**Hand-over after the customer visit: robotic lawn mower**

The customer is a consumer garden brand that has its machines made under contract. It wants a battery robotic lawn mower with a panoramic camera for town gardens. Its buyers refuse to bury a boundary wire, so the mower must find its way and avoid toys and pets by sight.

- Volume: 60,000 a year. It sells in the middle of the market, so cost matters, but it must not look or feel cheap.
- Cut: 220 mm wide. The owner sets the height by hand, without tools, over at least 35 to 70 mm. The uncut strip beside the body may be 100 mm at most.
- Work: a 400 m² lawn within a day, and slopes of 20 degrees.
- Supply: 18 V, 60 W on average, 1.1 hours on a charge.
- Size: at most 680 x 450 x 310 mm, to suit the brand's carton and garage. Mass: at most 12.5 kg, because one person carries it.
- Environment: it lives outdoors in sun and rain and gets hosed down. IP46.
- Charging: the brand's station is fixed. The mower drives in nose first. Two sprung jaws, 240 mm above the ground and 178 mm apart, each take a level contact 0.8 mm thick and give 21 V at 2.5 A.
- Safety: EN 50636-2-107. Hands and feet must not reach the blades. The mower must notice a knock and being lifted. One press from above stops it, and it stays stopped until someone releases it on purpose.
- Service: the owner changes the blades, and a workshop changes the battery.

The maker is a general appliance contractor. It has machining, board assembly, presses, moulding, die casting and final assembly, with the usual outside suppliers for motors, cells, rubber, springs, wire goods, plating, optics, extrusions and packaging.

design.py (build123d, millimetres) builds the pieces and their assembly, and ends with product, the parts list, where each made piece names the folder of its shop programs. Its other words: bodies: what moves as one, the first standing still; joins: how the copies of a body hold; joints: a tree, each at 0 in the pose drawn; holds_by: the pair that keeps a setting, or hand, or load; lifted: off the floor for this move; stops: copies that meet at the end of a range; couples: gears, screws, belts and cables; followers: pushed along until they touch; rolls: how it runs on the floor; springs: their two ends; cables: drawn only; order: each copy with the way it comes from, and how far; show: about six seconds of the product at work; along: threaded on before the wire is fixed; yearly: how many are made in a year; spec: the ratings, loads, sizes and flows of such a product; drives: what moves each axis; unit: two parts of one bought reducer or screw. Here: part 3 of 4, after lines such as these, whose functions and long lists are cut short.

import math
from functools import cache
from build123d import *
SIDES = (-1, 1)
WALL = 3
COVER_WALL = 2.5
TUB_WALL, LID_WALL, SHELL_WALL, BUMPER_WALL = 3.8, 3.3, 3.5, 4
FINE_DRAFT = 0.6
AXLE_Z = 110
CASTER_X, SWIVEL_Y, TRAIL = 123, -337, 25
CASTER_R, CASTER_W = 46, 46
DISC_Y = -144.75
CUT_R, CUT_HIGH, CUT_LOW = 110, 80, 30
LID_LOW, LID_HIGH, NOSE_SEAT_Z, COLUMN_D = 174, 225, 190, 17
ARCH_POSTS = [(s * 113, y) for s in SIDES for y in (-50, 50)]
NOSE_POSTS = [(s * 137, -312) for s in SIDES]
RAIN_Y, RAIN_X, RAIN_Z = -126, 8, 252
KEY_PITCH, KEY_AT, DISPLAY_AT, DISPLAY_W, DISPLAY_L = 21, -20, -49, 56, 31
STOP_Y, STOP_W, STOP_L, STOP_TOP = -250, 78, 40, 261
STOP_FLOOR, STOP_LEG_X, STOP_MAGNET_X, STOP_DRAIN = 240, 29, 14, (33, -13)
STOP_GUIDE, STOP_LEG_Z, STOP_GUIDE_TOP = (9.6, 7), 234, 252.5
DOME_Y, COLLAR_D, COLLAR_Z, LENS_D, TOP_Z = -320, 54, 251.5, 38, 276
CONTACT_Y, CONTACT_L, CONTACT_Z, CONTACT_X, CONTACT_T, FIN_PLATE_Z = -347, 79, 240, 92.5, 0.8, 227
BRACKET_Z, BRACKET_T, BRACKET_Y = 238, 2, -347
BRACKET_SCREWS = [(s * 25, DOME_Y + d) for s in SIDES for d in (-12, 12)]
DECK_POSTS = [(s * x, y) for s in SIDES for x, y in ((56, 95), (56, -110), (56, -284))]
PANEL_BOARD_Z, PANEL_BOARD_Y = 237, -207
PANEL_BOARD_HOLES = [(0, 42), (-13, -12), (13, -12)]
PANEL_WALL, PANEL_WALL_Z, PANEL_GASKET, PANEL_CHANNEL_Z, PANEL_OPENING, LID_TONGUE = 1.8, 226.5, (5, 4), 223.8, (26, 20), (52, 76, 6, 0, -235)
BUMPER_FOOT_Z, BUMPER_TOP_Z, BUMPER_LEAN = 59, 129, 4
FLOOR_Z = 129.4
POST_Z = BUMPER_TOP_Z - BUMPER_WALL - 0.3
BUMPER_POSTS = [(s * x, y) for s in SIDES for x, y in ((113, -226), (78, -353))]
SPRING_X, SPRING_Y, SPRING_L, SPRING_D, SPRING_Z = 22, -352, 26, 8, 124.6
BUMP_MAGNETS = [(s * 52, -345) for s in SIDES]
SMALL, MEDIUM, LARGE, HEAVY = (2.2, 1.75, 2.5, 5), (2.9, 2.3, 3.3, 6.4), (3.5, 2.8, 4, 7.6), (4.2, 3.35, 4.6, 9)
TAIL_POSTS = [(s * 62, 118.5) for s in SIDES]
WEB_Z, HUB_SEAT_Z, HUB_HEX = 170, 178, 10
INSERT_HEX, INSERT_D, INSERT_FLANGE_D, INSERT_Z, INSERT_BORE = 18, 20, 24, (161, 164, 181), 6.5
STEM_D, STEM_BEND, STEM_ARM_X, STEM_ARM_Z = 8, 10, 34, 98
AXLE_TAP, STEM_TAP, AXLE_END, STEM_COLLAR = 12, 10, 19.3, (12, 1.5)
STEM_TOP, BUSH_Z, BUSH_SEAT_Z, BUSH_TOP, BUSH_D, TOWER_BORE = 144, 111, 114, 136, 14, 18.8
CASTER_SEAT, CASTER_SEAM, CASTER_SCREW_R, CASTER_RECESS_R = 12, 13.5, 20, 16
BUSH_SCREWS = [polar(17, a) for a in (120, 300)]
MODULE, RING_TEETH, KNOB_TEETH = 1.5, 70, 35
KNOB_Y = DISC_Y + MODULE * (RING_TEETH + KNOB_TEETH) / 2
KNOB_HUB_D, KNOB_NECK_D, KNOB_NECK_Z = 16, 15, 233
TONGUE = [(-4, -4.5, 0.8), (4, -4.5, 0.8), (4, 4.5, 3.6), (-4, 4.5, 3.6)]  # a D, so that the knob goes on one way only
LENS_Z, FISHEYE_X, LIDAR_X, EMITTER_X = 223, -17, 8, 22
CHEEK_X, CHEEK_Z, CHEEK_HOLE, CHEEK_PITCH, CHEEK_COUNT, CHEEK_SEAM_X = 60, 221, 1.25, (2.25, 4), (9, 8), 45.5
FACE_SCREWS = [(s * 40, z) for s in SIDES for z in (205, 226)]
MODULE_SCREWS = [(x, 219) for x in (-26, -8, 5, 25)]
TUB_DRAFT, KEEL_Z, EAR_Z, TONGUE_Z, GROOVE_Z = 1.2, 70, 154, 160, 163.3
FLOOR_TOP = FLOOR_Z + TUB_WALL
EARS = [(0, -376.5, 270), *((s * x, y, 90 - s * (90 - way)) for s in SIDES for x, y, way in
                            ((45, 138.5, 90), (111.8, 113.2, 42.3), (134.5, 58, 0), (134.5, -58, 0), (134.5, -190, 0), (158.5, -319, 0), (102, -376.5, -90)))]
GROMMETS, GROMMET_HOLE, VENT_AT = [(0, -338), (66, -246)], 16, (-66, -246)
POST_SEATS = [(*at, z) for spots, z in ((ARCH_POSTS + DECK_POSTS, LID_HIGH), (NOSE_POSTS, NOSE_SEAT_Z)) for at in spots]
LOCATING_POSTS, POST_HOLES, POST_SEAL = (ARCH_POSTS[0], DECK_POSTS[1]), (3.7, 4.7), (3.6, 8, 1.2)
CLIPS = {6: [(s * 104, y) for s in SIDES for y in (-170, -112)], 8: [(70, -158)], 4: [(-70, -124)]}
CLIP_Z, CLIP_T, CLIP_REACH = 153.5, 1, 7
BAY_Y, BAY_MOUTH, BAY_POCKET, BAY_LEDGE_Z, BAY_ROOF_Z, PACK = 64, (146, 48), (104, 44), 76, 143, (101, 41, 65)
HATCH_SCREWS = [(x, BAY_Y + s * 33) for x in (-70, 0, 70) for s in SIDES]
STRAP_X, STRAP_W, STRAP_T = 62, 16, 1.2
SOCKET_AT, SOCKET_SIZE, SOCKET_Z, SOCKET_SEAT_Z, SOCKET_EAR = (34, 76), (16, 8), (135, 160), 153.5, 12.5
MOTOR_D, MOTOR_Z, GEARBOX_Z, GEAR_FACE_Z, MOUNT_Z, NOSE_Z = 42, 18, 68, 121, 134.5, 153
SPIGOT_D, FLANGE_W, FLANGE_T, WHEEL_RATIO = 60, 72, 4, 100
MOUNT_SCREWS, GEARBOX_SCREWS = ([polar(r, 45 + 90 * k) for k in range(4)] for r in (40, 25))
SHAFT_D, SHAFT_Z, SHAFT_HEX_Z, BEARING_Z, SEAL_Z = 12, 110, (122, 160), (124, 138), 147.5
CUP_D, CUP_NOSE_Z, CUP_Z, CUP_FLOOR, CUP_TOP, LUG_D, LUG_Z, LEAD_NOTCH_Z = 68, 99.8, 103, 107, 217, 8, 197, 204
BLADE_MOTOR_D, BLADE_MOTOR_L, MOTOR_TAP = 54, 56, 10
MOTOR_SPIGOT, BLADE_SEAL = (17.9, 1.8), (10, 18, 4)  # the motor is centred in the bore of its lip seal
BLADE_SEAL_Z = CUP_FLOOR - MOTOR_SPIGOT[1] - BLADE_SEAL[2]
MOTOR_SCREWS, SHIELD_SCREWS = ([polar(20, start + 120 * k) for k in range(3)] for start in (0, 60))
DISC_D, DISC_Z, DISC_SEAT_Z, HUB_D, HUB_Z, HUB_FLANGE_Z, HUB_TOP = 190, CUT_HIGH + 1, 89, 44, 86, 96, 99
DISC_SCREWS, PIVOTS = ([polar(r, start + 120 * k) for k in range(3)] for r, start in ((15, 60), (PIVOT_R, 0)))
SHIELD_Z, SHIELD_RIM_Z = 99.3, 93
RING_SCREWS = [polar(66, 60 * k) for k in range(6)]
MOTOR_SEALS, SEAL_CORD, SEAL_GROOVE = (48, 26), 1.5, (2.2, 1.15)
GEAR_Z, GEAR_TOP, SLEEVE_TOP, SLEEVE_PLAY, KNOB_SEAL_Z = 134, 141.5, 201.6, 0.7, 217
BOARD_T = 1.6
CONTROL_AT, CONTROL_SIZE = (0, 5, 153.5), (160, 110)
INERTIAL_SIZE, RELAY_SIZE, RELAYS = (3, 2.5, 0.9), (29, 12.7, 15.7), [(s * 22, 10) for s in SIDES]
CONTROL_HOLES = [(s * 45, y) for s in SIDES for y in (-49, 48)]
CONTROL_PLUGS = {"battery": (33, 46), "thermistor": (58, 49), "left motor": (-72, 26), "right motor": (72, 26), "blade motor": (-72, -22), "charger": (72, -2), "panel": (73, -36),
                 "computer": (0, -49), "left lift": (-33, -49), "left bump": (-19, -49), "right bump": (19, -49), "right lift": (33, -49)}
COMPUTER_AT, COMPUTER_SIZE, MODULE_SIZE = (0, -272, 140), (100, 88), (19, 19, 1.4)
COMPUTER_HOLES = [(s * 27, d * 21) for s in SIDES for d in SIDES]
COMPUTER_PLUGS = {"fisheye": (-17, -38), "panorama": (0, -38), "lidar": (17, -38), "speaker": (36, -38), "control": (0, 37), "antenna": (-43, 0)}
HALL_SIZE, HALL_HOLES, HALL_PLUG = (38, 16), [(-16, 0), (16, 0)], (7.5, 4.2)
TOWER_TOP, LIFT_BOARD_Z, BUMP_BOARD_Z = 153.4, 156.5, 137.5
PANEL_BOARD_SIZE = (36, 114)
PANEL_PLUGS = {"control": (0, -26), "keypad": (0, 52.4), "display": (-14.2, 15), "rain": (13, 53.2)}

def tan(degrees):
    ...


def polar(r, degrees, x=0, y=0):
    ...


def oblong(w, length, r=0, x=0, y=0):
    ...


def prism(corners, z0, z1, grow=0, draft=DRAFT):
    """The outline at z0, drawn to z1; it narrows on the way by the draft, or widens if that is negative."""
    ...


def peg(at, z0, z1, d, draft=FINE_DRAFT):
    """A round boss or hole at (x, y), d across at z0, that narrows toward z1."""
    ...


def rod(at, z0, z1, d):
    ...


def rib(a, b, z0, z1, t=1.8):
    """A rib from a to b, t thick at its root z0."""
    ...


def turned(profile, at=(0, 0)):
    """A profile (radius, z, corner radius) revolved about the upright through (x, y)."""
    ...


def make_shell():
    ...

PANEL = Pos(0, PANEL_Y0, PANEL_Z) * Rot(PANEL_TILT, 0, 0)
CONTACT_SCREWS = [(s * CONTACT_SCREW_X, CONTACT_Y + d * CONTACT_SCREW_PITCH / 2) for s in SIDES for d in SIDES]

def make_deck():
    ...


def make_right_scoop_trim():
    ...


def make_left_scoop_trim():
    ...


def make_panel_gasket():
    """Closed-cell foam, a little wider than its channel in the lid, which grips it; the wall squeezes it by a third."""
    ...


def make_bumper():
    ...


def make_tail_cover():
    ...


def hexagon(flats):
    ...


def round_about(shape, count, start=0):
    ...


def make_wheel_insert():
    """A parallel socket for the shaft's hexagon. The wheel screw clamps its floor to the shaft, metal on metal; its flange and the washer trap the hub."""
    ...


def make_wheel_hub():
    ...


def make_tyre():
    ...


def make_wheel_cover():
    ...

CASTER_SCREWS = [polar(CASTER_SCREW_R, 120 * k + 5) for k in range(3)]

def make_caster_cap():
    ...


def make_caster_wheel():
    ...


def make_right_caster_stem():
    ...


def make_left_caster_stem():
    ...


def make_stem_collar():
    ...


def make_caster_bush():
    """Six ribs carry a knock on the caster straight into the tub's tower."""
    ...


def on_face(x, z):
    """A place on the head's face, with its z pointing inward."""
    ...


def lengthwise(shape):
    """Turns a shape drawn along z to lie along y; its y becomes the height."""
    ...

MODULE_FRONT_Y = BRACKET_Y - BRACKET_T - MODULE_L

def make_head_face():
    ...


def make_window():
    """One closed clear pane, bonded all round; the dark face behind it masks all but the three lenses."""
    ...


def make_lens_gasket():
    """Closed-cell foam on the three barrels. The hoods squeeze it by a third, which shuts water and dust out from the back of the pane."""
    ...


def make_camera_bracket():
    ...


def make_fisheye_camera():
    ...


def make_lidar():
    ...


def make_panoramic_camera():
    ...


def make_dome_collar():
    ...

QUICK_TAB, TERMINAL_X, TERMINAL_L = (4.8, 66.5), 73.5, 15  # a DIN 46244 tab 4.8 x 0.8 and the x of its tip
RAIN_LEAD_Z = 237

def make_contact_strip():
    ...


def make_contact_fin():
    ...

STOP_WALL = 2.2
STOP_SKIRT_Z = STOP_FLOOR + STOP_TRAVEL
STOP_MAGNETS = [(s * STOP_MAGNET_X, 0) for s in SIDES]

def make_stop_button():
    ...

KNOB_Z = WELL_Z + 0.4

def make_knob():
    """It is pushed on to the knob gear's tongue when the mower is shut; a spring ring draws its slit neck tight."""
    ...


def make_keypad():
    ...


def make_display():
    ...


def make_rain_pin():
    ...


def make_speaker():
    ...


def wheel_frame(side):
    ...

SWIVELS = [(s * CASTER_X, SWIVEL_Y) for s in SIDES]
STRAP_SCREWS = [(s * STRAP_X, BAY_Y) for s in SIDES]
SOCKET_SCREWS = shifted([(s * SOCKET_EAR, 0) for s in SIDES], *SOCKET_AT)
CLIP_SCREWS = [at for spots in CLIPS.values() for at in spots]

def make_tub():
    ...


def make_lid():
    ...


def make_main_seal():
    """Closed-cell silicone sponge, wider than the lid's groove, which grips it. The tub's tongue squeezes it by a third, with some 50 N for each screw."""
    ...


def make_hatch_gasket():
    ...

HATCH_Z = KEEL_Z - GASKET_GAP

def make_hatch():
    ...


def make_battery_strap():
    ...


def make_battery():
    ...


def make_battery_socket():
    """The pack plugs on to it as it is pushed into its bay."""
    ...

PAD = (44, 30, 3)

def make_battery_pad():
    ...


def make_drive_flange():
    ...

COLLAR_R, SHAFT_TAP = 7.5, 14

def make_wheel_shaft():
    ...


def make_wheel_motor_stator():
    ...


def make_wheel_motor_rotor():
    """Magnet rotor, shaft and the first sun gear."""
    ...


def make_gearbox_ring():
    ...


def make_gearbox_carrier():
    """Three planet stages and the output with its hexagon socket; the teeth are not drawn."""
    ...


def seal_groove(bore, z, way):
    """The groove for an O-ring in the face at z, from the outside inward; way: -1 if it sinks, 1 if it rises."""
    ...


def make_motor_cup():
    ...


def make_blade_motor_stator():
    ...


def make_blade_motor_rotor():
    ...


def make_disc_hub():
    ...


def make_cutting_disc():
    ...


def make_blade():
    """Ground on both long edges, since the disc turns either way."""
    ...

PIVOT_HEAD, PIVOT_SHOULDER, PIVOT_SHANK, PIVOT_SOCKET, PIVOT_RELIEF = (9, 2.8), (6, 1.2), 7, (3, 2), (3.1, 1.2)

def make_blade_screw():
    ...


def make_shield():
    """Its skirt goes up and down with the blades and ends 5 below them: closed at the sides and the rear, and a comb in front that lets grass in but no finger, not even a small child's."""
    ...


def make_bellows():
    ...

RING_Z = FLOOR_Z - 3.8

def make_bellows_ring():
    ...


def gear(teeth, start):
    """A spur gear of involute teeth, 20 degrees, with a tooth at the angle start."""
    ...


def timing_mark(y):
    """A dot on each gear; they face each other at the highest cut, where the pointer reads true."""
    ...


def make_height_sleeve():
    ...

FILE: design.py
@cache
def make_knob_gear():
    """Four fins keep the spring in line with the lid's boss."""
    root, r, foot, shoulder = MODULE * (KNOB_TEETH / 2 - 1.25), KNOB_HUB_D / 2, GEAR_Z + 0.4, KNOB_NECK_Z
    with BuildPart() as shaft:
        add(gear(KNOB_TEETH, 270) - peg((0, 0), GEAR_Z - 1, GEAR_TOP - 2.5, 2 * root - 4.4, 2))
        add([turned([(0, foot), (11, foot), (11.1, GEAR_TOP - 1), (9.3, KNOB_SEAL_Z), (r + 0.05, KNOB_SEAL_Z), (r - 0.15, shoulder - 0.8), (r - 0.8, shoulder), (0, shoulder)]),
             prism(TONGUE, shoulder, KNOB_Z, draft=FINE_DRAFT), timing_mark(2 - root),
             *round_about(rib((8, 0), (12.1, 0), GEAR_TOP - 1, KNOB_SEAL_Z - 18, 2.6), 4, 45)])
        add([turned([(0, foot), (8.55, foot), (6.8, KNOB_SEAL_Z - 2.6), (5.6, KNOB_SEAL_Z - 2.6), (5.4, shoulder - 3), (0, shoulder - 3)]),
             prism(oblong(3.2, 4.2, 1.1), shoulder - 4, KNOB_Z - 2.2, draft=FINE_DRAFT)], mode=Mode.SUBTRACT)
    return shaft.part


FRICTION_WASHER = (17.4, 49)


def make_friction_washer():
    with BuildPart() as washer:
        with BuildSketch():
            Circle(FRICTION_WASHER[1] / 2)
            Circle(FRICTION_WASHER[0] / 2, mode=Mode.SUBTRACT)
        extrude(amount=GEAR_Z - FLOOR_TOP)
    return washer.part


# ---------------------------------------------------------------- boards

def board(size, holes, d):
    with BuildPart() as bare:
        with BuildSketch():
            RectangleRounded(*size, 3)
            with Locations(*holes):
                Circle(d / 2, mode=Mode.SUBTRACT)
        extrude(amount=BOARD_T)
    return bare.part


def make_control_board():
    return board(CONTROL_SIZE, CONTROL_HOLES, 3.2)


def make_computer_board():
    return board(COMPUTER_SIZE, COMPUTER_HOLES, 3.2)


def make_panel_board():
    return board(PANEL_BOARD_SIZE, PANEL_BOARD_HOLES, 2.5)


def make_hall_board():
    return board(HALL_SIZE, HALL_HOLES, 2.5)


SPREADER_Z, SPREADER_SIZE, SPREADER_T, FIN_H, THERMAL_PAD = 5.4, (64, 52), 2.5, 12, 1


def make_heat_spreader():
    """It stands on four feet on the computer board; a pedestal reaches down to the processor."""
    top = SPREADER_Z + SPREADER_T
    with BuildPart() as spreader:
        add(prism(oblong(*SPREADER_SIZE, 5), SPREADER_Z, top, draft=3))
        add([*(peg(at, SPREADER_Z, 0, 7.6, 3) for at in COMPUTER_HOLES), prism(oblong(24, 24, 3), SPREADER_Z, MODULE_SIZE[2] + 0.2, draft=5),
             *(prism(oblong(2.4, SPREADER_SIZE[1] - 3, 1, x=6 * k), top, top + FIN_H, draft=2) for k in range(-3, 4))])
        add([peg(at, top, 0, 3.9, 2) for at in COMPUTER_HOLES], mode=Mode.SUBTRACT)
        add(prism(oblong(*MODULE_SIZE[:2], 1), MODULE_SIZE[2], MODULE_SIZE[2] + THERMAL_PAD * 0.8, 0.3, 5), mode=Mode.SUBTRACT)
    return spreader.part


def make_thermal_pad():
    with BuildPart() as pad:
        add(prism(oblong(*MODULE_SIZE[:2], 1), 0, THERMAL_PAD, draft=0))
    return pad.part


def make_processor():
    with BuildPart() as chip:
        Box(*MODULE_SIZE, align=(Align.CENTER, Align.CENTER, Align.MIN))
    return chip.part


def make_inertial_sensor():
    with BuildPart() as sensor:
        Box(*INERTIAL_SIZE, align=(Align.CENTER, Align.CENTER, Align.MIN))
    return sensor.part


def make_brake_relay():
    """Without power its two closed contacts join the three phases of a wheel motor."""
    with BuildPart() as relay:
        Box(*RELAY_SIZE, align=(Align.CENTER, Align.CENTER, Align.MIN))
    return relay.part


# ---------------------------------------------------------------- standard parts

def revolved(profile):
    with BuildPart() as part:
        add(turned(profile))
    return part.part


def ring(bore, outside, height):
    return revolved([(bore / 2, 0), (outside / 2, 0), (outside / 2, height), (bore / 2, height)])


def insert(d, length):
    return revolved([(d / 2, -length), (d / 2 + 0.5, -length), (d / 2 + 0.5, 0), (d / 2, 0)])


def disc(d, height):
    return revolved([(0, 0), (d / 2, 0), (d / 2, height), (0, height)])


def o_ring(bore, cord):
    with BuildPart() as part:
        Torus((bore + cord) / 2, cord / 2)
    return part.part


def lip_seal(shaft, outside, width):
    r, R = shaft / 2, outside / 2
    return revolved([(r, 0), (R, 0), (R, width), (R - 1.2, width), (R - 1.2, 1.2), (r + 1.2, 1.2), (r + 1.2, width - 1.5), (r, width - 1.5)])


@cache
def tapping_screw(d, length):
    """Pan head with a cross recess."""
    r, h = 0.95 * d, 0.83 * d
    with BuildPart() as screw:
        add(turned([(0, -length), (0.1 * d, -length), (d / 2, 0.8 * d - length), (d / 2, 0), (r, 0), (r, 0.58 * h), (0.66 * r, h), (0, h)]))
        add([prism(oblong(*size), 0.45 * h, h + 1, draft=0) for size in ((d, 0.24 * d), (0.24 * d, d))], mode=Mode.SUBTRACT)
    return screw.part


@cache
def socket_screw(kind, d, length):
    """ISO 7380 button head, ISO 4762 cap head or ISO 10642 countersunk head."""
    r = {3: 2.85, 4: 3.8, 6: 5.25}[d]
    head, top, key = {"button": ([(d / 2, 0), (r, 0), (r, 0.1 * d), (0.75 * r, 0.38 * d), (0.45 * r, 0.55 * d)], 0.55 * d, {3: 2, 4: 2.5, 6: 4}[d]),
                      "cap": ([(d / 2, 0), (0.75 * d + 0.5, 0), (0.75 * d + 0.5, d)], d, d - 0.5),
                      "sunk": ([(d / 2, -0.62 * d), (1.12 * d, 0)], 0, d - 1)}[kind]
    with BuildPart() as screw:
        add(turned([(0, -length), (0.39 * d, -length), (d / 2, 0.12 * d - length), *head, (0, top)]))
        add(prism(hexagon(key), top - 0.35 * d, top + 1, draft=0), mode=Mode.SUBTRACT)
    return screw.part


@cache
def pan_screw(d, length):
    """ISO 7045, with a cross recess."""
    with BuildPart() as screw:
        add(turned([(0, -length), (0.38 * d, -length), (d / 2, 0.12 * d - length), (d / 2, 0), (d, 0), (d, 0.36 * d), (0.6 * d, 0.8 * d), (0, 0.8 * d)]))
        add([prism(oblong(*size), 0.4 * d, d, draft=0) for size in ((d, 0.24 * d), (0.24 * d, d))], mode=Mode.SUBTRACT)
    return screw.part


def make_knob_clip():
    """A split spring ring."""
    with BuildPart() as clip:
        add(ring(KNOB_NECK_D - 0.1, KNOB_NECK_D + 0.9, 5))
        add(prism(oblong(1.5, 10, y=KNOB_NECK_D / 2), 0, 5, draft=0), mode=Mode.SUBTRACT)
    return clip.part


def make_contact_terminal():
    """An insulated receptacle for a 4.8 x 0.8 tab, crimped on its lead."""
    with BuildPart() as terminal:
        add(prism(oblong(TERMINAL_L, 7.5, 1, TERMINAL_X - TERMINAL_L / 2), CONTACT_Z - 1.7, CONTACT_Z + 1.7, draft=0))
        add(prism(oblong(15, QUICK_TAB[0], 0, TERMINAL_X), CONTACT_Z - CONTACT_T / 2, CONTACT_Z + CONTACT_T / 2, draft=0), mode=Mode.SUBTRACT)
    return terminal.part


def make_rain_terminal():
    """A spring socket for a 3 mm pin, crimped on its lead."""
    return revolved([(0, RAIN_LEAD_Z), (1.2, RAIN_LEAD_Z), (2, RAIN_LEAD_Z + 2), (2, RAIN_Z - 8.3), (1.5, RAIN_Z - 8.3), (1.5, RAIN_Z - 12.2), (0, RAIN_Z - 12.2)])


def p_clip(bore, mouth=0):
    """Its screw is the z axis, and its loop lies toward +x; with a mouth, leads are pushed in from above."""
    centre = (bore / 2 + CLIP_REACH, bore / 2 + CLIP_T)
    with BuildPart() as clip:
        add([lengthwise(rod(centre, -4.5, 4.5, bore + 2 * CLIP_T)), prism([(-4.5, -4.5, 2), (centre[0] - 1, -4.5), (centre[0] - 1, 4.5), (-4.5, 4.5, 2)], 0, 2 * CLIP_T, draft=0)])
        add([lengthwise(rod(centre, -5, 5, bore)), rod((0, 0), -1, 3, MEDIUM[2])], mode=Mode.SUBTRACT)
        if mouth:
            add(prism(oblong(mouth, 12, x=centre[0]), bore, bore + 3, draft=-30), mode=Mode.SUBTRACT)
    return clip.part


def thin_nut(d, flats, height):
    with BuildPart() as nut:
        add(prism(hexagon(flats), 0, height, draft=0))
        add(rod((0, 0), 0, height, d), mode=Mode.SUBTRACT)
    return nut.part


def make_pot_magnet():
    return revolved([(1.7, 0), (8, 0), (8, 4.5), (3.36, 4.5), (1.7, 2.84)])


# The leads through each grommet: x, y and diameter
GROMMET_LEADS = [{"fisheye": (-1.5, -1.5, 2), "lidar": (1.5, -1.5, 2), "panorama": (-1.5, 1.5, 2), "speaker": (1.5, 1.5, 1.6), "antenna": (0, 0, 1.1)},
                 {"left contact": (0, -1.5, 2), "right contact": (0, 1.5, 2)}]


def grommet(leads):
    """The plugs pass the bare hole; then the slit grommet is laid round their leads and pushed in from below."""
    r = GROMMET_HOLE / 2
    with BuildPart() as plug:
        add(turned([(0, 2.3), (r - 0.4, 2.3), (r + 1.2, 0.7), (r + 1.2, 0), (r + 0.6, 0), (r + 0.6, -LID_WALL), (r + 2, -LID_WALL), (r + 2, -LID_WALL - 1.5), (r, -LID_WALL - 2.3), (0, -LID_WALL - 2.3)]))
        add([rod((x, y), -6, 4, d) for x, y, d in leads.values()], mode=Mode.SUBTRACT)
    return plug.part


VENT_THREAD, VENT_SEAL = (12, 1.5, 10), 13


def make_vent():
    r, length = VENT_THREAD[0] / 2, VENT_THREAD[2]
    return revolved([(3, -length), (r, -length), (r, 0), *seal_groove(VENT_SEAL, 0, 1)[::-1], (9, 0), (9, 6, 1), (0, 6), (0, 4), (3, 4)])


def make_antenna():
    with BuildPart() as foil:
        Box(20, 36, 0.4, align=(Align.CENTER, Align.CENTER, Align.MIN))
    return foil.part


def coil_spring(outside, wire, length):
    return ring(outside - 2 * wire, outside, length)


# ---------------------------------------------------------------- places

OVER = Rot(180, 0, 0)
CUTTER, KNOB, STOP, DOME, BAY = (Pos(0, y) for y in (DISC_Y, KNOB_Y, STOP_Y, DOME_Y, BAY_Y))
WHEELS = [wheel_frame(s) for s in SIDES]
CASTERS = [Plane((s * CASTER_X, SWIVEL_Y + TRAIL, CASTER_R), x_dir=(0, s, 0), z_dir=(s, 0, 0)).location for s in SIDES]
CONTACTS = [Pos(0, CONTACT_Y) * Rot(0, 0, a) for a in (180, 0)]
HALL_BOARDS = [(*at, z) for spots, z in ((SWIVELS, LIFT_BOARD_Z), (BUMP_MAGNETS, BUMP_BOARD_Z)) for at in spots]
CONTROL, COMPUTER = Pos(CONTROL_AT), Pos(COMPUTER_AT)
PANEL_BOARD = Pos(0, PANEL_BOARD_Y, PANEL_BOARD_Z) * Rot(0, 180, 0)
ANTENNA, SPEAKER = (on_face(s * CHEEK_X, CHEEK_Z) * Pos(0, 0, 2.2) for s in SIDES)
UNDER_POST = LID_WALL + POST_SEAL[2]
STOP_LEGS = [(s * STOP_LEG_X, STOP_Y) for s in SIDES]
BUMPER_SPRING, STOP_SPRING, KNOB_SPRING = (SPRING_D, 0.8, SPRING_L), (9.5, 0.7, STOP_TOP - STOP_WALL - STOP_FLOOR), (29, 2.2, LID_HIGH - LID_WALL - GEAR_TOP)


def above(spots, z, frames=(Pos(),)):
    """Places for what goes in from above."""
    return [frame * Pos(*at, z) for frame in frames for at in spots]


def below(spots, z, frames=(Pos(),)):
    return [place * OVER for place in above(spots, z, frames)]


def behind(spots):
    """Places for screws that go forward through the camera bracket."""
    return [Pos(x, BRACKET_Y, z) * Rot(-90, 0, 0) for x, z in spots]


def clips(bore):
    """Places for the cable clips of one bore, with their loops outward."""
    return [Pos(x, y, CLIP_Z) * Rot(0, 0, 180 * (x < 0)) for x, y in CLIPS[bore]]


def clipped(bore, side, ys, out=0, up=0):
    """Corners for a lead that runs through the clips of one bore on one side, off their middle by out and up."""
    return [(side * (abs(CLIPS[bore][0][0]) + bore / 2 + CLIP_REACH + out), y, CLIP_Z + CLIP_T + bore / 2 + up) for y in ys]


def lead(d, colour, *corners):
    """A cable through corners, each bent to a little over three diameters."""
    spots, through = [Vector(c) for c in corners], []
    ways = [(b - a).normalized() for a, b in zip(spots, spots[1:])]
    stations = [(spots[0], ways[0])]
    for p, a, b in zip(spots[1:], ways, ways[1:]):
        run = 3.2 * d * tan(a.get_angle(b) / 2)
        stations += [(p - a * run, a), (p + b * run, b)]
    for p, way in [*stations, (spots[-1], ways[-1])]:
        if not through or (p - Vector(through[-1][1])).length > 1:
            through.append(["frame", [round(v, 2) for v in p], [round(v, 3) for v in way]])
    return {"d": d, "finish": f"{colour} rubber", "through": through}


def socket(board_place, at, z):
    """The last two corners of a lead that comes square into a socket from the height z."""
    seat = (board_place * Pos(*at, BOARD_T)).position
    return (seat.X, seat.Y, z), tuple(seat)


def side_socket(board_place, at, way, reach, height=2.1):
    """The same for a socket that opens sideways, toward way on its board."""
    return tuple(tuple((board_place * Pos(at[0] + way[0] * out, at[1] + way[1] * out, BOARD_T + height)).position) for out in (3 + reach, 3))


def harness():
    control = lambda name, z: socket(CONTROL, CONTROL_PLUGS[name], z)
    computer = lambda name, z: socket(COMPUTER, COMPUTER_PLUGS[name], z)
    panel = lambda name, z: socket(PANEL_BOARD, PANEL_PLUGS[name], z)
    sealed = lambda name, *heights: [(x + holes[name][0], y + holes[name][1], z) for (x, y), holes in zip(GROMMETS, GROMMET_LEADS) if name in holes for z in heights]
    # What comes down from the top lies in a loop, so that the top can be raised to unplug it
    loop = lambda x, z: [(x, GROMMETS[0][1], z), (x, GROMMETS[0][1] + 20, z)]
    motor_top, module_foot = AXLE_Z + MOTOR_D / 2, LENS_Z - 10.5
    leads = [*(lead(2.6, colour, (SOCKET_AT[0] + 4 * s, SOCKET_AT[1], SOCKET_Z[1]), (SOCKET_AT[0] + 4 * s, SOCKET_AT[1], 180),
                    *socket(CONTROL, (CONTROL_PLUGS["battery"][0] + 2.5 * s, CONTROL_PLUGS["battery"][1]), 180)) for s, colour in zip(SIDES, ("red", "black"))),
             lead(1.6, "white", (*SOCKET_AT, SOCKET_Z[1]), (*SOCKET_AT, 170), *control("thermistor", 170)),
             lead(3.5, "black", *control("computer", 182)[::-1], (54, -72, 182), *clipped(8, 1, (-128, -190), -1.8), (40, -215, 163), *computer("control", 163)),
             lead(3, "grey", *control("panel", 184)[::-1], (83, -75, 184), *clipped(8, 1, (-128, -190), 2), (88, -276, 152), (58, -276, 152), (44, -226, 152), (0, -208, 182), *panel("control", 196)),
             lead(2, "black", (FISHEYE_X, -355, module_foot), (FISHEYE_X, -355, 188), *sealed("fisheye", 188, 156), *loop(-66, 156), *computer("fisheye", 156)),
             lead(2, "black", (LIDAR_X + 7, -355, module_foot), (LIDAR_X + 7, -355, 188), *sealed("lidar", 188, 156), *loop(66, 156), *computer("lidar", 156)),
             lead(2, "black", (0, DOME_Y, BRACKET_Z - 16), (0, DOME_Y, 198), *sealed("panorama", 198, 161), *loop(-66, 161), *computer("panorama", 161)),
             lead(1.6, "red", *(tuple((SPEAKER * Pos(0, 0, z)).position) for z in (5, 22)), (56, -338, 192), *sealed("speaker", 192, 162), *loop(66, 162), *computer("speaker", 162)),
             lead(1.1, "black", *(tuple((ANTENNA * Pos(0, 0, z)).position) for z in (0.4, 22)), (-56, -338, 194), *sealed("antenna", 194, 164.5), *loop(-66, 164.5), *computer("antenna", 164.5)),
             lead(0.4, "white", tuple((PANEL * Pos(0, -5.2)).position), *side_socket(PANEL_BOARD, PANEL_PLUGS["keypad"], (0, 1), 4, 1)),
             lead(1.8, "grey", tuple((PANEL * Pos(28, DISPLAY_AT, -COVER_WALL - 1.6)).position), *side_socket(PANEL_BOARD, PANEL_PLUGS["display"], (-1, 0), 11))]
    for k, (s, side) in enumerate(zip(SIDES, ("left", "right"))):
        lift, bump = (side_socket(Pos(HALL_BOARDS[k + n]), HALL_PLUG, (0, 1), reach)[::-1] for n, reach in ((0, 18), (2, 12)))
        charger = (CONTROL_PLUGS["charger"][0], CONTROL_PLUGS["charger"][1] - 2 * s)
        rain = side_socket(PANEL_BOARD, (PANEL_PLUGS["rain"][0] - 0.6 * s, PANEL_PLUGS["rain"][1]), (0, 1), 9)
        terminal = TERMINAL_X - TERMINAL_L
        leads += [lead(4, "black", (s * 28, 0, motor_top), (s * 28, 0, 145), (s * 99, 26, 145), (s * 99, 31, 182), *control(f"{side} motor", 182)),
                  lead(3, "grey", *lift, (s * 108, -285, 160), *clipped(6, s, (-225, -88), 1.5), (s * 86, -56, 170), *control(f"{side} lift", 172)),
                  lead(3, "grey", *bump, (s * 90, -322, 152), *clipped(6, s, (-215, -96), -1.5), (s * 82, -70, 176), *control(f"{side} bump", 177)),
                  lead(2, "red" if s > 0 else "black", (s * terminal, CONTACT_Y, CONTACT_Z), *((s * (terminal - 7), CONTACT_Y, z) for z in (CONTACT_Z, 200)),
                       *([(90, -255, 200)] if s > 0 else [(-40, -300, 200), (24, -288, 200)]), *sealed(f"{side} contact", 200, 159.5 - 1.5 * s),
                       (66, -290, 159.5 - 1.5 * s), (83, -290, 159.5 - 1.5 * s), *clipped(8, 1, (-200, -128), 0.4, -2.7 * s), (79, -75, 192 - 4 * s), *socket(CONTROL, charger, 198 - 2 * s)),
                  lead(1, "white", (s * RAIN_X, RAIN_Y, RAIN_LEAD_Z), (s * RAIN_X, RAIN_Y, rain[0][2]), *rain)]
    # The blade motor's lead lies in a coil in the cup, which opens as the cup sinks
    blade = lead(4, "black", (0, DISC_Y - 26, 209), (0, -203, 209), (-40, -203, 188), *clipped(4, -1, (-165, -100)), (-76, -60, 188), *control("blade motor", 188))
    top = CUP_FLOOR + BLADE_MOTOR_L
    blade["through"][:0] = [["cutter", [0, DISC_Y, top], [0, 0, 1]],
                            *(["cutter", [*polar(22, a, 0, DISC_Y), z], [*polar(1, a + 90), 0.15]] for a, z in ((90, top + 20), (180, top + 25), (270, top + 30), (360, top + 35))),
                            ["frame", [8, DISC_Y + 20, 204], [-1, 0, 0.1]], ["frame", [-8, DISC_Y, 208], [0, -1, 0]]]
    return [*leads, blade]


def copies(name, count, first=1):
    return [f"{name}-{k}" for k in range(first, first + count)]


def of_side(k, *names):
    """The copies on the left (0) or the right (1); a name with a count stands for so many on each side."""
    return [copy for name in names for copy in (copies(name[0], name[1], k * name[1] + 1) if isinstance(name, tuple) else [f"{name}-{k + 1}"])]


def put(names, way=None, travel=200):
    return {"put": [names] if isinstance(names, str) else names, **({"from": way, "travel": travel} if way else {})}


def made(name, material, finish, **words):
    return {name: {"folder": name.lower().replace(" ", "_"), "material": material, "finish": finish, **words}}


def bought(what, *names, **words):
    return {name: {"bought": what, **words} for name in names}


def tapped(d, pitch, *holes):
    return [{"male": False, "d": d, "pitch": pitch, "from": list(a), "to": list(b)} for a, b in holes]


UP, DOWN, FRONT, BACK = [0, 0, 1], [0, 0, -1], [0, -1, 0], [0, 1, 0]
DARK, GREY, BLACK = "#343537 plastic", "#55575a plastic", "#0c0c0e plastic"
HANDS = list(enumerate(zip(SIDES, ("left", "right"))))


def drive_steps(k, s, side):
    out, inner, one = [s, 0, 0], [-s, 0, 0], lambda *names: of_side(k, *names)
    bearing = lambda n: [f"Wheel bearing {part}-{2 * k + n}" for part in ("inner", "outer")]
    return [{"group": f"{side} spindle", "steps": [put(one("Wheel shaft")), put(bearing(1), inner, 40), put(bearing(2), out, 60)]},
            {"group": f"{side} gearmotor", "steps": [put(one("Wheel motor stator", "Wheel motor rotor", "Wheel gearbox ring", "Wheel gearbox carrier"))]},
            {"group": f"{side} drive", "steps": [put(one("Drive flange")), put(f"@{side} spindle", inner, 80), put(one("Wheel seal"), out, 50), put(f"@{side} gearmotor", inner, 40),
                                                 put(one(("Gearbox screw", 4)), inner, 130), put(one("Flange seal"), inner, 130)]},
            put(f"@{side} drive", out, 160), put(one(("Flange screw", 4)), out, 80)]


def caster_steps(k, s, side):
    out, inner, one = [s, 0, 0], [-s, 0, 0], lambda *names: of_side(k, *names)
    bearing = lambda n: [f"Caster bearing {part}-{2 * k + n}" for part in ("inner", "outer")]
    return [{"group": f"{side} swivel", "steps": [put(f"{side.title()} caster stem-1"), put(f"Stem collar-{k + 3}", inner, 60), put(f"Stem collar-{k + 1}", UP, 60), put(one("Caster bush"), UP, 60),
                                                  put(one("Lift magnet"), UP, 30), put(one("Magnet screw"), UP, 30)]},
            put(f"@{side} swivel", DOWN, 120), put(one(("Bush screw", 2)), DOWN, 140),
            {"group": f"{side} roller", "steps": [put(one("Caster wheel")), put(one("Caster cap"), out, 40), put(one(("Caster screw", 3)), out, 50), put(bearing(1), inner, 30), put(bearing(2), out, 30)]},
            put(f"@{side} roller", inner, 55), put(one("Axle washer"), inner, 40), put(one("Axle screw"), inner, 40)]


def wheel_steps(k, s, side):
    out, one = [s, 0, 0], lambda *names: of_side(k, *names)
    return [{"group": f"{side} wheel", "steps": [put(one("Wheel insert")), put(one("Wheel hub"), out, 30), {"put": one("Tyre"), "in_place": "poured"}]},
            put(f"@{side} wheel", out, 80), put(one("Wheel washer"), out, 50), put(one("Wheel screw"), out, 60), put(one("Wheel cover"), out, 60)]


if __name__ == "__main__":
    assembly = Compound(children=[
        Pos() * make_tub(),  # Tub-1
        Pos() * make_lid(),  # Lid-1
        Pos() * make_main_seal(),  # Main seal-1
        *[place * tapping_screw(3.5, 16) for place in below([ear[:2] for ear in EARS], EAR_Z - WALL)],  # Lid screw
        Pos(*GROMMETS[0], LID_LOW) * grommet(GROMMET_LEADS[0]),  # Head grommet-1
        Pos(*GROMMETS[1], LID_LOW) * grommet(GROMMET_LEADS[1]),  # Contact grommet-1
        Pos(*VENT_AT, LID_LOW) * make_vent(),  # Vent-1
        Pos(*VENT_AT, LID_LOW + SEAL_GROOVE[1] / 2) * o_ring(VENT_SEAL, SEAL_CORD),  # Vent seal-1
        Pos(*VENT_AT, LID_LOW - LID_WALL) * OVER * thin_nut(VENT_THREAD[0], 18, 6),  # Vent nut-1
        *[Pos(x, y, z - LID_WALL) * OVER * ring(*POST_SEAL) for x, y, z in POST_SEATS],  # Post seal
        Pos(0, 0, PANEL_CHANNEL_Z) * make_panel_gasket(),  # Panel gasket-1
        ANTENNA * make_antenna(),  # Antenna-1
        Pos() * make_shell(),  # Shell-1
        *[place * tapping_screw(3.5, 16) for place in below(ARCH_POSTS, LID_HIGH - UNDER_POST) + below(NOSE_POSTS, NOSE_SEAT_Z - UNDER_POST)],  # Shell screw
        Pos() * make_deck(),  # Deck-1
        *[place * tapping_screw(3.5, 16) for place in below(DECK_POSTS, LID_HIGH - UNDER_POST)],  # Deck screw
        Pos() * make_left_scoop_trim(),  # Left scoop trim-1
        Pos() * make_right_scoop_trim(),  # Right scoop trim-1
        Pos() * make_tail_cover(),  # Tail cover-1
        *[place * tapping_screw(3.5, 13) for place in below(TAIL_POSTS, FLOOR_Z - 2.5)],  # Tail screw

        Pos() * make_head_face(),  # Head face-1
        Pos() * make_window(),  # Window-1
        SPEAKER * make_speaker(),  # Speaker-1

        Pos() * make_camera_bracket(),  # Camera bracket-1
        *[place * tapping_screw(2.9, 9.5) for place in behind(FACE_SCREWS)],  # Face screw
        Pos() * make_fisheye_camera(),  # Fisheye camera-1
        Pos() * make_lidar(),  # Lidar-1
        *[place * pan_screw(2, 6) for place in behind(MODULE_SCREWS)],  # Module screw
        Pos(0, MODULE_FRONT_Y, LENS_Z) * Rot(90, 0, 0) * make_lens_gasket(),  # Lens gasket-1
        DOME * make_panoramic_camera(),  # Panoramic camera-1
        *[place * tapping_screw(2.9, 13) for place in below(BRACKET_SCREWS, BRACKET_Z - 2)],  # Bracket screw
        DOME * make_dome_collar(),  # Dome collar-1
        DOME * Pos(0, 0, COLLAR_Z + 1.25) * o_ring(LENS_D, 2),  # Dome seal-1
        *[place * make_contact_strip() for place in CONTACTS],  # Contact strip
        *[place * make_contact_fin() for place in CONTACTS],  # Contact fin
        *[place * tapping_screw(2.2, 6.5) for place in below(CONTACT_SCREWS, CONTACT_Z - CONTACT_T / 2)],  # Contact screw
        *[place * make_contact_terminal() for place in CONTACTS],  # Contact terminal

        STOP * make_stop_button(),  # Stop button-1
        *[place * disc(8, 3) for place in above(STOP_MAGNETS, STOP_SKIRT_Z + 0.5, [STOP])],  # Stop magnet
        STOP * Pos(0, 0, STOP_FLOOR) * coil_spring(*STOP_SPRING),  # Stop spring-1
        *[place * ring(3.2, 9, 0.8) for place in below(STOP_LEGS, STOP_LEG_Z)],  # Stop washer
        *[place * tapping_screw(2.9, 9.5) for place in below(STOP_LEGS, STOP_LEG_Z - 0.8)],  # Stop screw
        PANEL * make_keypad(),  # Keypad-1
        PANEL * make_display(),  # Display-1
        *[Pos(s * RAIN_X, RAIN_Y, RAIN_Z) * make_rain_pin() for s in SIDES],  # Rain pin
        *[Pos(s * RAIN_X, RAIN_Y) * make_rain_terminal() for s in SIDES],  # Rain terminal
        PANEL_BOARD * make_panel_board(),  # Panel board-1
        *[place * tapping_screw(2.2, 6.5) for place in above(PANEL_BOARD_HOLES, BOARD_T, [PANEL_BOARD])],  # Panel screw

        Pos() * make_bumper(),  # Bumper-1
        *[place * disc(8, 3) for place in above(BUMP_MAGNETS, BUMPER_TOP_Z - 3.2)],  # Bumper magnet
        *[Pos(s * SPRING_X, SPRING_Y - SPRING_L / 2, SPRING_Z) * Rot(-90, 0, 0) * coil_spring(*BUMPER_SPRING) for s in SIDES],  # Bumper spring
        *[place * ring(4.3, 16, 1) for place in below(BUMPER_POSTS, POST_Z)],  # Bumper washer
        *[place * tapping_screw(3.5, 13) for place in below(BUMPER_POSTS, POST_Z - 1)],  # Bumper screw

        BAY * Pos(0, 0, BAY_LEDGE_Z) * make_battery(),  # Battery-1
        Pos(*SOCKET_AT) * make_battery_socket(),  # Battery socket-1
        *[place * tapping_screw(2.9, 9.5) for place in above(SOCKET_SCREWS, SOCKET_SEAT_Z + 2)],  # Socket screw
        BAY * Pos(0, 0, BAY_ROOF_Z - PAD[2]) * make_battery_pad(),  # Battery pad-1
        BAY * Pos(0, 0, BAY_LEDGE_Z - STRAP_T) * make_battery_strap(),  # Battery strap-1
        *[place * tapping_screw(3.5, 9.5) for place in below(STRAP_SCREWS, BAY_LEDGE_Z - STRAP_T)],  # Strap screw
        BAY * Pos(0, 0, HATCH_Z) * make_hatch_gasket(),  # Hatch gasket-1
        BAY * make_hatch(),  # Hatch-1
        *[place * insert(3, 5) for place in below(HATCH_SCREWS, KEEL_Z)],  # Hatch insert
        *[place * socket_screw("button", 3, 10) for place in below(HATCH_SCREWS, HATCH_Z - COVER_WALL)],  # Hatch screw

        CONTROL * make_control_board(),  # Control board-1
        *[place * tapping_screw(2.9, 9.5) for place in above(CONTROL_HOLES, BOARD_T, [CONTROL])],  # Control screw
        CONTROL * Pos(0, 0, BOARD_T) * make_inertial_sensor(),  # Inertial sensor-1
        *[place * make_brake_relay() for place in above(RELAYS, BOARD_T, [CONTROL])],  # Brake relay
        COMPUTER * make_computer_board(),  # Computer board-1
        COMPUTER * Pos(0, 0, BOARD_T) * make_processor(),  # Processor-1
        COMPUTER * Pos(0, 0, BOARD_T + MODULE_SIZE[2]) * make_thermal_pad(),  # Thermal pad-1
        COMPUTER * Pos(0, 0, BOARD_T) * make_heat_spreader(),  # Heat spreader-1
        *[place * tapping_screw(2.9, 16) for place in above(COMPUTER_HOLES, BOARD_T + SPREADER_Z + SPREADER_T, [COMPUTER])],  # Computer screw
        *[Pos(at) * make_hall_board() for at in HALL_BOARDS],  # Hall board
        *[place * tapping_screw(2.2, 6.5) for place in above(HALL_HOLES, BOARD_T, map(Pos, HALL_BOARDS))],  # Hall screw
        *[place * p_clip(6) for place in clips(6)],  # Sensor lead clip
        *[place * p_clip(8, 2) for place in clips(8)],  # Harness clip
        *[place * p_clip(4) for place in clips(4)],  # Motor lead clip
        *[place * tapping_screw(2.9, 9.5) for place in above(CLIP_SCREWS, CLIP_Z + 2 * CLIP_T)],  # Clip screw

        *[place * make_drive_flange() for place in WHEELS],  # Drive flange
        *[place * Pos(0, 0, MOUNT_Z - 0.75) * o_ring(SPIGOT_D, 2) for place in WHEELS],  # Flange seal
        *[place * tapping_screw(4.2, 13) for place in above(MOUNT_SCREWS, MOUNT_Z + FLANGE_T, WHEELS)],  # Flange screw
        *[place * make_wheel_motor_stator() for place in WHEELS],  # Wheel motor stator
        *[place * make_wheel_motor_rotor() for place in WHEELS],  # Wheel motor rotor
        *[place * make_gearbox_ring() for place in WHEELS],  # Wheel gearbox ring
        *[place * make_gearbox_carrier() for place in WHEELS],  # Wheel gearbox carrier
        *[place * socket_screw("cap", 3, 12) for place in below(GEARBOX_SCREWS, GEAR_FACE_Z - 5, WHEELS)],  # Gearbox screw
        *[place * Pos(0, 0, z) * ring(17.2, 28, 8) for place in WHEELS for z in BEARING_Z],  # Wheel bearing outer
        *[place * Pos(0, 0, z) * ring(SHAFT_D, 17.1, 8) for place in WHEELS for z in BEARING_Z],  # Wheel bearing inner
        *[place * Pos(0, 0, SEAL_Z) * lip_seal(SHAFT_D, 22, 5) for place in WHEELS],  # Wheel seal
        *[place * make_wheel_shaft() for place in WHEELS],  # Wheel shaft
        *[place * make_wheel_insert() for place in WHEELS],  # Wheel insert
        *[place * make_wheel_hub() for place in WHEELS],  # Wheel hub
        *[place * make_tyre() for place in WHEELS],  # Tyre
        *[place * Pos(0, 0, INSERT_Z[2]) * ring(6.4, 25, 1.5) for place in WHEELS],  # Wheel washer
        *[place * Pos(0, 0, INSERT_Z[2] + 1.5) * socket_screw("button", 6, 16) for place in WHEELS],  # Wheel screw
        *[place * make_wheel_cover() for place in WHEELS],  # Wheel cover

        Pos(*SWIVELS[0]) * make_left_caster_stem(),  # Left caster stem-1
        Pos(*SWIVELS[1]) * make_right_caster_stem(),  # Right caster stem-1
        *[Pos(*at) * make_caster_bush() for at in SWIVELS],  # Caster bush
        *[place * tapping_screw(2.9, 13) for place in below(BUSH_SCREWS, BUSH_Z, above(SWIVELS, 0))],  # Bush screw
        *[place * make_stem_collar() for place in below(SWIVELS, BUSH_Z) + above([(0, 0)], CASTER_SEAT + 7, CASTERS)],  # Stem collar
        *[place * make_pot_magnet() for place in above(SWIVELS, STEM_TOP)],  # Lift magnet
        *[place * socket_screw("sunk", 3, 10) for place in above(SWIVELS, STEM_TOP + 4.5)],  # Magnet screw
        *[place * OVER * make_caster_wheel() for place in CASTERS],  # Caster wheel
        *[place * make_caster_cap() for place in CASTERS],  # Caster cap
        *[place * tapping_screw(2.9, 13) for place in above(CASTER_SCREWS, 2.5, CASTERS)],  # Caster screw
        *[place * Pos(0, 0, z) * ring(12.6, 22, 7) for place in CASTERS for z in (-CASTER_SEAT - 7, CASTER_SEAT)],  # Caster bearing outer
        *[place * Pos(0, 0, z) * ring(STEM_D, 12.5, 7) for place in CASTERS for z in (-CASTER_SEAT - 7, CASTER_SEAT)],  # Caster bearing inner
        *[place * OVER * Pos(0, 0, AXLE_END) * ring(4.3, 12, 1) for place in CASTERS],  # Axle washer
        *[place * OVER * Pos(0, 0, AXLE_END + 1) * socket_screw("button", 4, 10) for place in CASTERS],  # Axle screw

        KNOB * make_knob(),  # Knob-1
        KNOB * Pos(0, 0, KNOB_NECK_Z + 1) * make_knob_clip(),  # Knob clip-1
        KNOB * make_knob_gear(),  # Knob gear-1
        KNOB * Pos(0, 0, GEAR_TOP) * coil_spring(*KNOB_SPRING),  # Knob spring-1
        KNOB * Pos(0, 0, FLOOR_TOP) * make_friction_washer(),  # Friction washer-1
        KNOB * Pos(0, 0, KNOB_SEAL_Z + 1.2) * o_ring(KNOB_HUB_D, 2),  # Knob seal-1
        CUTTER * make_height_sleeve(),  # Height sleeve-1
        CUTTER * make_motor_cup(),  # Motor cup-1
        CUTTER * Pos(0, 0, BLADE_SEAL_Z) * lip_seal(*BLADE_SEAL),  # Blade seal-1
        CUTTER * Pos(0, 0, CUP_FLOOR - SEAL_GROOVE[1] / 2) * o_ring(MOTOR_SEALS[0], SEAL_CORD),  # Outer motor seal-1
        CUTTER * Pos(0, 0, CUP_FLOOR - SEAL_GROOVE[1] / 2) * o_ring(MOTOR_SEALS[1], SEAL_CORD),  # Inner motor seal-1
        CUTTER * make_blade_motor_stator(),  # Blade motor stator-1
        CUTTER * make_blade_motor_rotor(),  # Blade motor rotor-1
        *[place * socket_screw("button", 4, 10) for place in below(MOTOR_SCREWS, CUP_Z, [CUTTER])],  # Motor screw
        CUTTER * make_bellows(),  # Bellows-1
        CUTTER * make_bellows_ring(),  # Bellows ring-1
        *[place * tapping_screw(2.9, 13) for place in below(RING_SCREWS, RING_Z, [CUTTER])],  # Ring screw
        CUTTER * make_shield(),  # Shield-1
        *[place * socket_screw("button", 4, 16) for place in below(SHIELD_SCREWS, SHIELD_Z, [CUTTER])],  # Shield screw
        CUTTER * make_disc_hub(),  # Disc hub-1
        CUTTER * Pos(0, 0, HUB_Z - 1) * ring(4.3, 12, 1),  # Hub washer-1
        CUTTER * Pos(0, 0, HUB_Z - 1) * OVER * socket_screw("button", 4, 10),  # Hub screw-1
        CUTTER * make_cutting_disc(),  # Cutting disc-1
        *[place * socket_screw("button", 4, 10) for place in below(DISC_SCREWS, HUB_Z, [CUTTER])],  # Disc screw
        *[place * insert(4, 6) for place in below(PIVOTS, DISC_Z, [CUTTER])],  # Blade insert
        *[CUTTER * Pos(*at, CUT_HIGH) * Rot(0, 0, 120 * k) * make_blade() for k, at in enumerate(PIVOTS)],  # Blade
        *[place * make_blade_screw() for place in below(PIVOTS, DISC_Z, [CUTTER])],  # Blade screw
    ])

SEAT_Y = BRACKET_Y - BRACKET_T
GEARMOTOR = "brushless motor 18 V 30 W 4400 rpm with Hall sensors and planetary gearbox 42 mm 100:1"
BLADE_MOTOR = "brushless motor 18 V 60 W 2250 rpm with Hall sensors and two sealed ball bearings"
LOCKED = " with locking patch"
STAINLESS = {"material": "stainless steel", "finish": "stainless steel"}  # A2-70, for the screws that stand in wet grass

product = {
    "name": "Robotic lawn mower with panoramic camera",
    "yearly": 60000,
    "pieces": {
        **made("Tub", "PP-GF30", DARK), **made("Lid", "PP-GF30", DARK), **made("Main seal", "foam", "grey rubber"), **made("Panel gasket", "foam", "black rubber"),
        **made("Shell", "ASA", "white plastic"), **made("Deck", "ASA", DARK), **made("Tail cover", "PP", DARK), **made("Bumper", "PP", DARK),
        **made("Left scoop trim", "PC-ABS", GREY), **made("Right scoop trim", "PC-ABS", GREY),
        **made("Head face", "PC-ABS", "#28292b plastic"), **made("Window", "PC", "clear"), **made("Camera bracket", "aluminium 5052-H32", "aluminium"), **made("Dome collar", "PC-ABS", DARK),
        **made("Lens gasket", "foam", "black rubber"),
        **made("Contact strip", "brass C260", "nickel"), **made("Contact fin", "PC-ABS", DARK), **made("Rain pin", "stainless steel 304", "stainless steel"),
        **made("Stop button", "ASA", "#e0262c plastic"), **made("Stop spring", "stainless steel 304", "stainless steel"), **made("Bumper spring", "stainless steel 304", "stainless steel"),
        **made("Battery pad", "foam", "black rubber"), **made("Battery strap", "stainless steel 304", "stainless steel"), **made("Hatch gasket", "foam", "black rubber"), **made("Hatch", "PP-GF30", DARK),
        **made("Control board", "FR4", "green"), **made("Computer board", "FR4", "green"), **made("Panel board", "FR4", "green"), **made("Hall board", "FR4", "green"),
        **made("Thermal pad", "silicone", "grey rubber"), **made("Heat spreader", "aluminium A380", "aluminium"),
        **made("Drive flange", "aluminium A380", "aluminium"),
        **made("Wheel shaft", "stainless steel 303", "stainless steel", threads=tapped(6, 1, ((0, 0, HUB_SEAT_Z), (0, 0, HUB_SEAT_Z - SHAFT_TAP)))),
        **made("Wheel insert", "cold-heading steel C10C", "zinc steel"), **made("Wheel hub", "PP-GF30", DARK), **made("Tyre", "TPE", "#262628 rubber"), **made("Wheel cover", "ASA", DARK),
        **made("Left caster stem", "stainless steel 304", "blackened steel"), **made("Right caster stem", "stainless steel 304", "blackened steel"), **made("Caster bush", "acetal (POM)", "black plastic"),
        **made("Stem collar", "stainless steel 304", "stainless steel"), **made("Caster wheel", "PA6", "#28292b plastic"), **made("Caster cap", "PA6", "#28292b plastic"),
        **made("Knob spring", "stainless steel 304", "stainless steel"), **made("Friction washer", "rubber NBR", "black rubber"),
        **made("Knob", "ASA", DARK), **made("Knob gear", "PA6", "white plastic"), **made("Height sleeve", "acetal (POM)", "white plastic"), **made("Motor cup", "PP-GF30", "black plastic"),
        **made("Bellows", "rubber EPDM", "black rubber"), **made("Bellows ring", "PP-GF30", "black plastic"), **made("Shield", "PP-GF30", "black plastic"),
        **made("Disc hub", "aluminium 6061-T6", "aluminium"), **made("Cutting disc", "PA6-GF30", "black plastic"),
        **made("Blade", "stainless steel 420", "stainless steel"),
        **made("Blade screw", "stainless steel 304", "stainless steel", threads=[{"male": True, "d": 4, "pitch": 0.7, "from": [0, 0, -PIVOT_RELIEF[1]], "to": [0, 0, -PIVOT_SHANK]}]),  # it gets a locking patch after heading

        **bought(GEARMOTOR, "Wheel motor stator", material="steel", finish="zinc steel", grams=240), **bought(GEARMOTOR, "Wheel motor rotor", material="steel", finish="steel", grams=90),
        **bought(GEARMOTOR, "Wheel gearbox ring", material="steel", finish="blackened steel", grams=200), **bought(GEARMOTOR, "Wheel gearbox carrier", material="steel", finish="steel", grams=160),
        **bought(BLADE_MOTOR, "Blade motor stator", material="steel", finish="zinc steel", grams=420,
                 threads=tapped(4, 0.7, *(((*at, CUP_FLOOR), (*at, CUP_FLOOR + MOTOR_TAP)) for at in (*MOTOR_SCREWS, *SHIELD_SCREWS)))),
        **bought(BLADE_MOTOR, "Blade motor rotor", material="steel", finish="steel", grams=160, threads=tapped(4, 0.7, ((0, 0, HUB_Z + 0.6), (0, 0, HUB_Z + 12)))),
        **bought("lithium-ion battery pack 18 V 4 Ah 15 A, five 21700 cells with protection board, thermistor and four-pole connector", "Battery", material="PVC", finish="blue plastic", grams=430),
        **bought("blind-mate battery socket with a flange, two poles of 20 A and two for the thermistor, with their leads", "Battery socket", material="PA6", finish="black plastic", grams=7),
        **{name: {"bought": f"nylon P-clip {bore} mm", "material": "PA6", "finish": "white plastic"} for name, bore in (("Sensor lead clip", 6), ("Motor lead clip", 4))},
        **bought("nylon push-in cable cradle 8 mm, screw mount", "Harness clip", material="PA6", finish="white plastic"),
        **bought("insulated quick-connect receptacle 4.8 x 0.8, spring clip of tinned brass, 10 A", "Contact terminal", material="brass", finish="red plastic", grams=0.8),
        **bought("crimp socket contact for a 3 mm pin, spring clip of tinned brass", "Rain terminal", material="brass", finish="nickel", grams=0.3),
        **bought("fisheye camera module 150 degrees, sealed, MIPI CSI-2, 3.3 V 0.5 W", "Fisheye camera", material="PC", finish="#15182a plastic", grams=25,
                 threads=tapped(2, 0.4, *(((x, SEAT_Y, z), (x, SEAT_Y - 6, z)) for x, z in MODULE_SCREWS[:2]))),
        **bought("time-of-flight lidar module, sealed, MIPI CSI-2, 5 V 1.5 W", "Lidar", material="PC", finish="#15182a plastic", grams=30,
                 threads=tapped(2, 0.4, *(((x, SEAT_Y, z), (x, SEAT_Y - 6, z)) for x, z in MODULE_SCREWS[2:]))),
        **bought("panoramic camera module 360 degrees, sealed, MIPI CSI-2, 3.3 V 0.6 W", "Panoramic camera", material="glass", finish=BLACK, grams=95),
        **bought("membrane keypad with three keys and a four-way flat tail at 1 mm pitch, self-adhesive", "Keypad", material="PET", finish=GREY, grams=6),
        **bought("LED display module with sealed cover, I2C, 3.3 V 0.2 W", "Display", material="PC", finish=BLACK, grams=12),
        **bought("waterproof speaker 20 mm 8 ohm 1 W", "Speaker", material="steel", finish="black plastic", grams=4),
        **bought("vision processor with memory, core regulators and three camera ports, 19 x 19 ball grid, 3 W", "Processor", material="epoxy", finish="black plastic", grams=2),
        **bought("six-axis inertial sensor 3 x 2.5 mm, 3.3 V", "Inertial sensor", material="epoxy", finish="black plastic", grams=0.02),
        **bought("power relay with two changeover contacts 8 A, 12 V coil 0.4 W", "Brake relay", material="PA6", finish="black plastic", grams=13),
        **bought("self-adhesive foil antenna 2.4 GHz", "Antenna", material="PET", finish="black plastic", grams=1),
        **bought("screw-in breather vent M12 x 1.5 with an ePTFE membrane", "Vent", material="PA6", finish="black plastic", grams=2.5,
                 threads=[{"male": True, "d": VENT_THREAD[0], "pitch": VENT_THREAD[1], "from": [0, 0, 0], "to": [0, 0, -VENT_THREAD[2]]}]),
        **bought("slit sealing grommet for five leads, for a 16 mm hole", "Head grommet", material="rubber EPDM", finish="black rubber"),
        **bought("slit sealing grommet for two leads, for a 16 mm hole", "Contact grommet", material="rubber EPDM", finish="black rubber"),
        **bought("shaft lip seal 12 x 22 x 5", "Wheel seal", material="rubber NBR", finish="black rubber"), **bought("shaft lip seal 10 x 18 x 4", "Blade seal", material="rubber NBR", finish="black rubber"),
        **bought("knob compression ring, spring clip for a 15 mm hub", "Knob clip", material="stainless steel", finish="stainless steel"),
        **bought("countersunk pot magnet 16 x 4.5", "Lift magnet", material="steel", finish="nickel", grams=6),
        **bought("DIN 9021 washer M3", "Stop washer", material="stainless steel", finish="stainless steel"),
        **bought("penny washer 4.3 x 16 x 1", "Bumper washer", material="stainless steel", finish="stainless steel"),
        **bought("penny washer 6.4 x 25 x 1.5", "Wheel washer", material="stainless steel", finish="stainless steel"),
        **bought("bonded sealing washer 3.6 x 8 x 1.2, stainless with an EPDM face", "Post seal", material="stainless steel", finish="stainless steel"),
        **bought("DIN 9021 washer M4", "Axle washer", "Hub washer", material="stainless steel", finish="stainless steel"),
        **{f"{name} {part}": {"bought": f"sealed ball bearing {size}", "material": "bearing steel 100Cr6", "finish": "steel", "grams": grams}
           for name, size, masses in (("Wheel bearing", "6001-2RS", (7, 15)), ("Caster bearing", "608-2RS", (4, 8))) for part, grams in zip(("inner", "outer"), masses)},
        **bought("ORING 60x2", "Flange seal"), **bought("ORING 38x2", "Dome seal"), **bought("ORING 16x2", "Knob seal"),
        **bought("ORING 48x1.5", "Outer motor seal"), **bought("ORING 26x1.5", "Inner motor seal"), **bought("ORING 13x1.5", "Vent seal"), **bought("ISO4035 M12x1.5", "Vent nut"),
        **bought("MAGNET 8x3", "Stop magnet", "Bumper magnet"),  # N42; the stop magnets are glued in with their south poles down
        **bought("INSERT M3x5", "Hatch insert"), **bought("INSERT M4x6", "Blade insert"),
        **bought("TAPPING 2.2x6.5", "Contact screw", "Panel screw", "Hall screw"), **bought("TAPPING 2.9x9.5", "Face screw", "Stop screw", "Control screw", "Socket screw", "Clip screw"),
        **bought("TAPPING 2.9x13", "Bracket screw", "Bush screw", "Caster screw", "Ring screw"), **bought("TAPPING 2.9x16", "Computer screw"), **bought("TAPPING 3.5x9.5", "Strap screw"),
        **bought("TAPPING 3.5x13", "Tail screw", "Bumper screw"), **bought("TAPPING 3.5x16", "Lid screw", "Shell screw", "Deck screw"), **bought("TAPPING 4.2x13", "Flange screw"),
        **bought("ISO7045 M2x6", "Module screw"), **bought("ISO7380 M3x10", "Hatch screw", **STAINLESS), **bought("ISO4762 M3x12" + LOCKED, "Gearbox screw"), **bought("ISO10642 M3x10" + LOCKED, "Magnet screw"),
        **bought("ISO7380 M4x10" + LOCKED, "Axle screw", "Motor screw", "Hub screw", "Disc screw", **STAINLESS),
        **bought("ISO7380 M4x16" + LOCKED, "Shield screw", **STAINLESS), **bought("ISO7380 M6x16" + LOCKED, "Wheel screw", **STAINLESS),
    },
    "bodies": {
        "frame": ["Tub-1"],
        **{f"{side} wheel": of_side(k, "Wheel shaft", "Wheel gearbox carrier", ("Wheel bearing inner", 2), "Wheel insert", "Wheel hub", "Tyre", "Wheel washer", "Wheel screw", "Wheel cover") for k, (_, side) in HANDS},
        **{f"{side} rotor": of_side(k, "Wheel motor rotor") for k, (_, side) in HANDS},
        **{f"{side} caster": [f"{side.title()} caster stem-1", f"Stem collar-{k + 3}", *of_side(k, "Stem collar", "Lift magnet", "Magnet screw", ("Caster bearing inner", 2), "Axle washer", "Axle screw")] for k, (_, side) in HANDS},
        **{f"{side} caster wheel": of_side(k, "Caster wheel", "Caster cap", ("Caster screw", 3), ("Caster bearing outer", 2)) for k, (_, side) in HANDS},
        "knob": ["Knob gear-1", "Knob-1", "Knob clip-1", "Knob seal-1"],
        "sleeve": ["Height sleeve-1"],
        "cutter": ["Motor cup-1", "Blade seal-1", "Outer motor seal-1", "Inner motor seal-1", "Blade motor stator-1", *copies("Motor screw", 3), "Shield-1", *copies("Shield screw", 3)],
        "disc": ["Blade motor rotor-1", "Disc hub-1", "Hub washer-1", "Hub screw-1", "Cutting disc-1", *copies("Disc screw", 3), *copies("Blade insert", 3), *copies("Blade screw", 3)],
        **{f"blade {k}": [f"Blade-{k}"] for k in (1, 2, 3)},
        "bumper": ["Bumper-1", *copies("Bumper magnet", 2)],
        "stop button": ["Stop button-1", *copies("Stop magnet", 2), *copies("Stop washer", 2), *copies("Stop screw", 2)],
    },
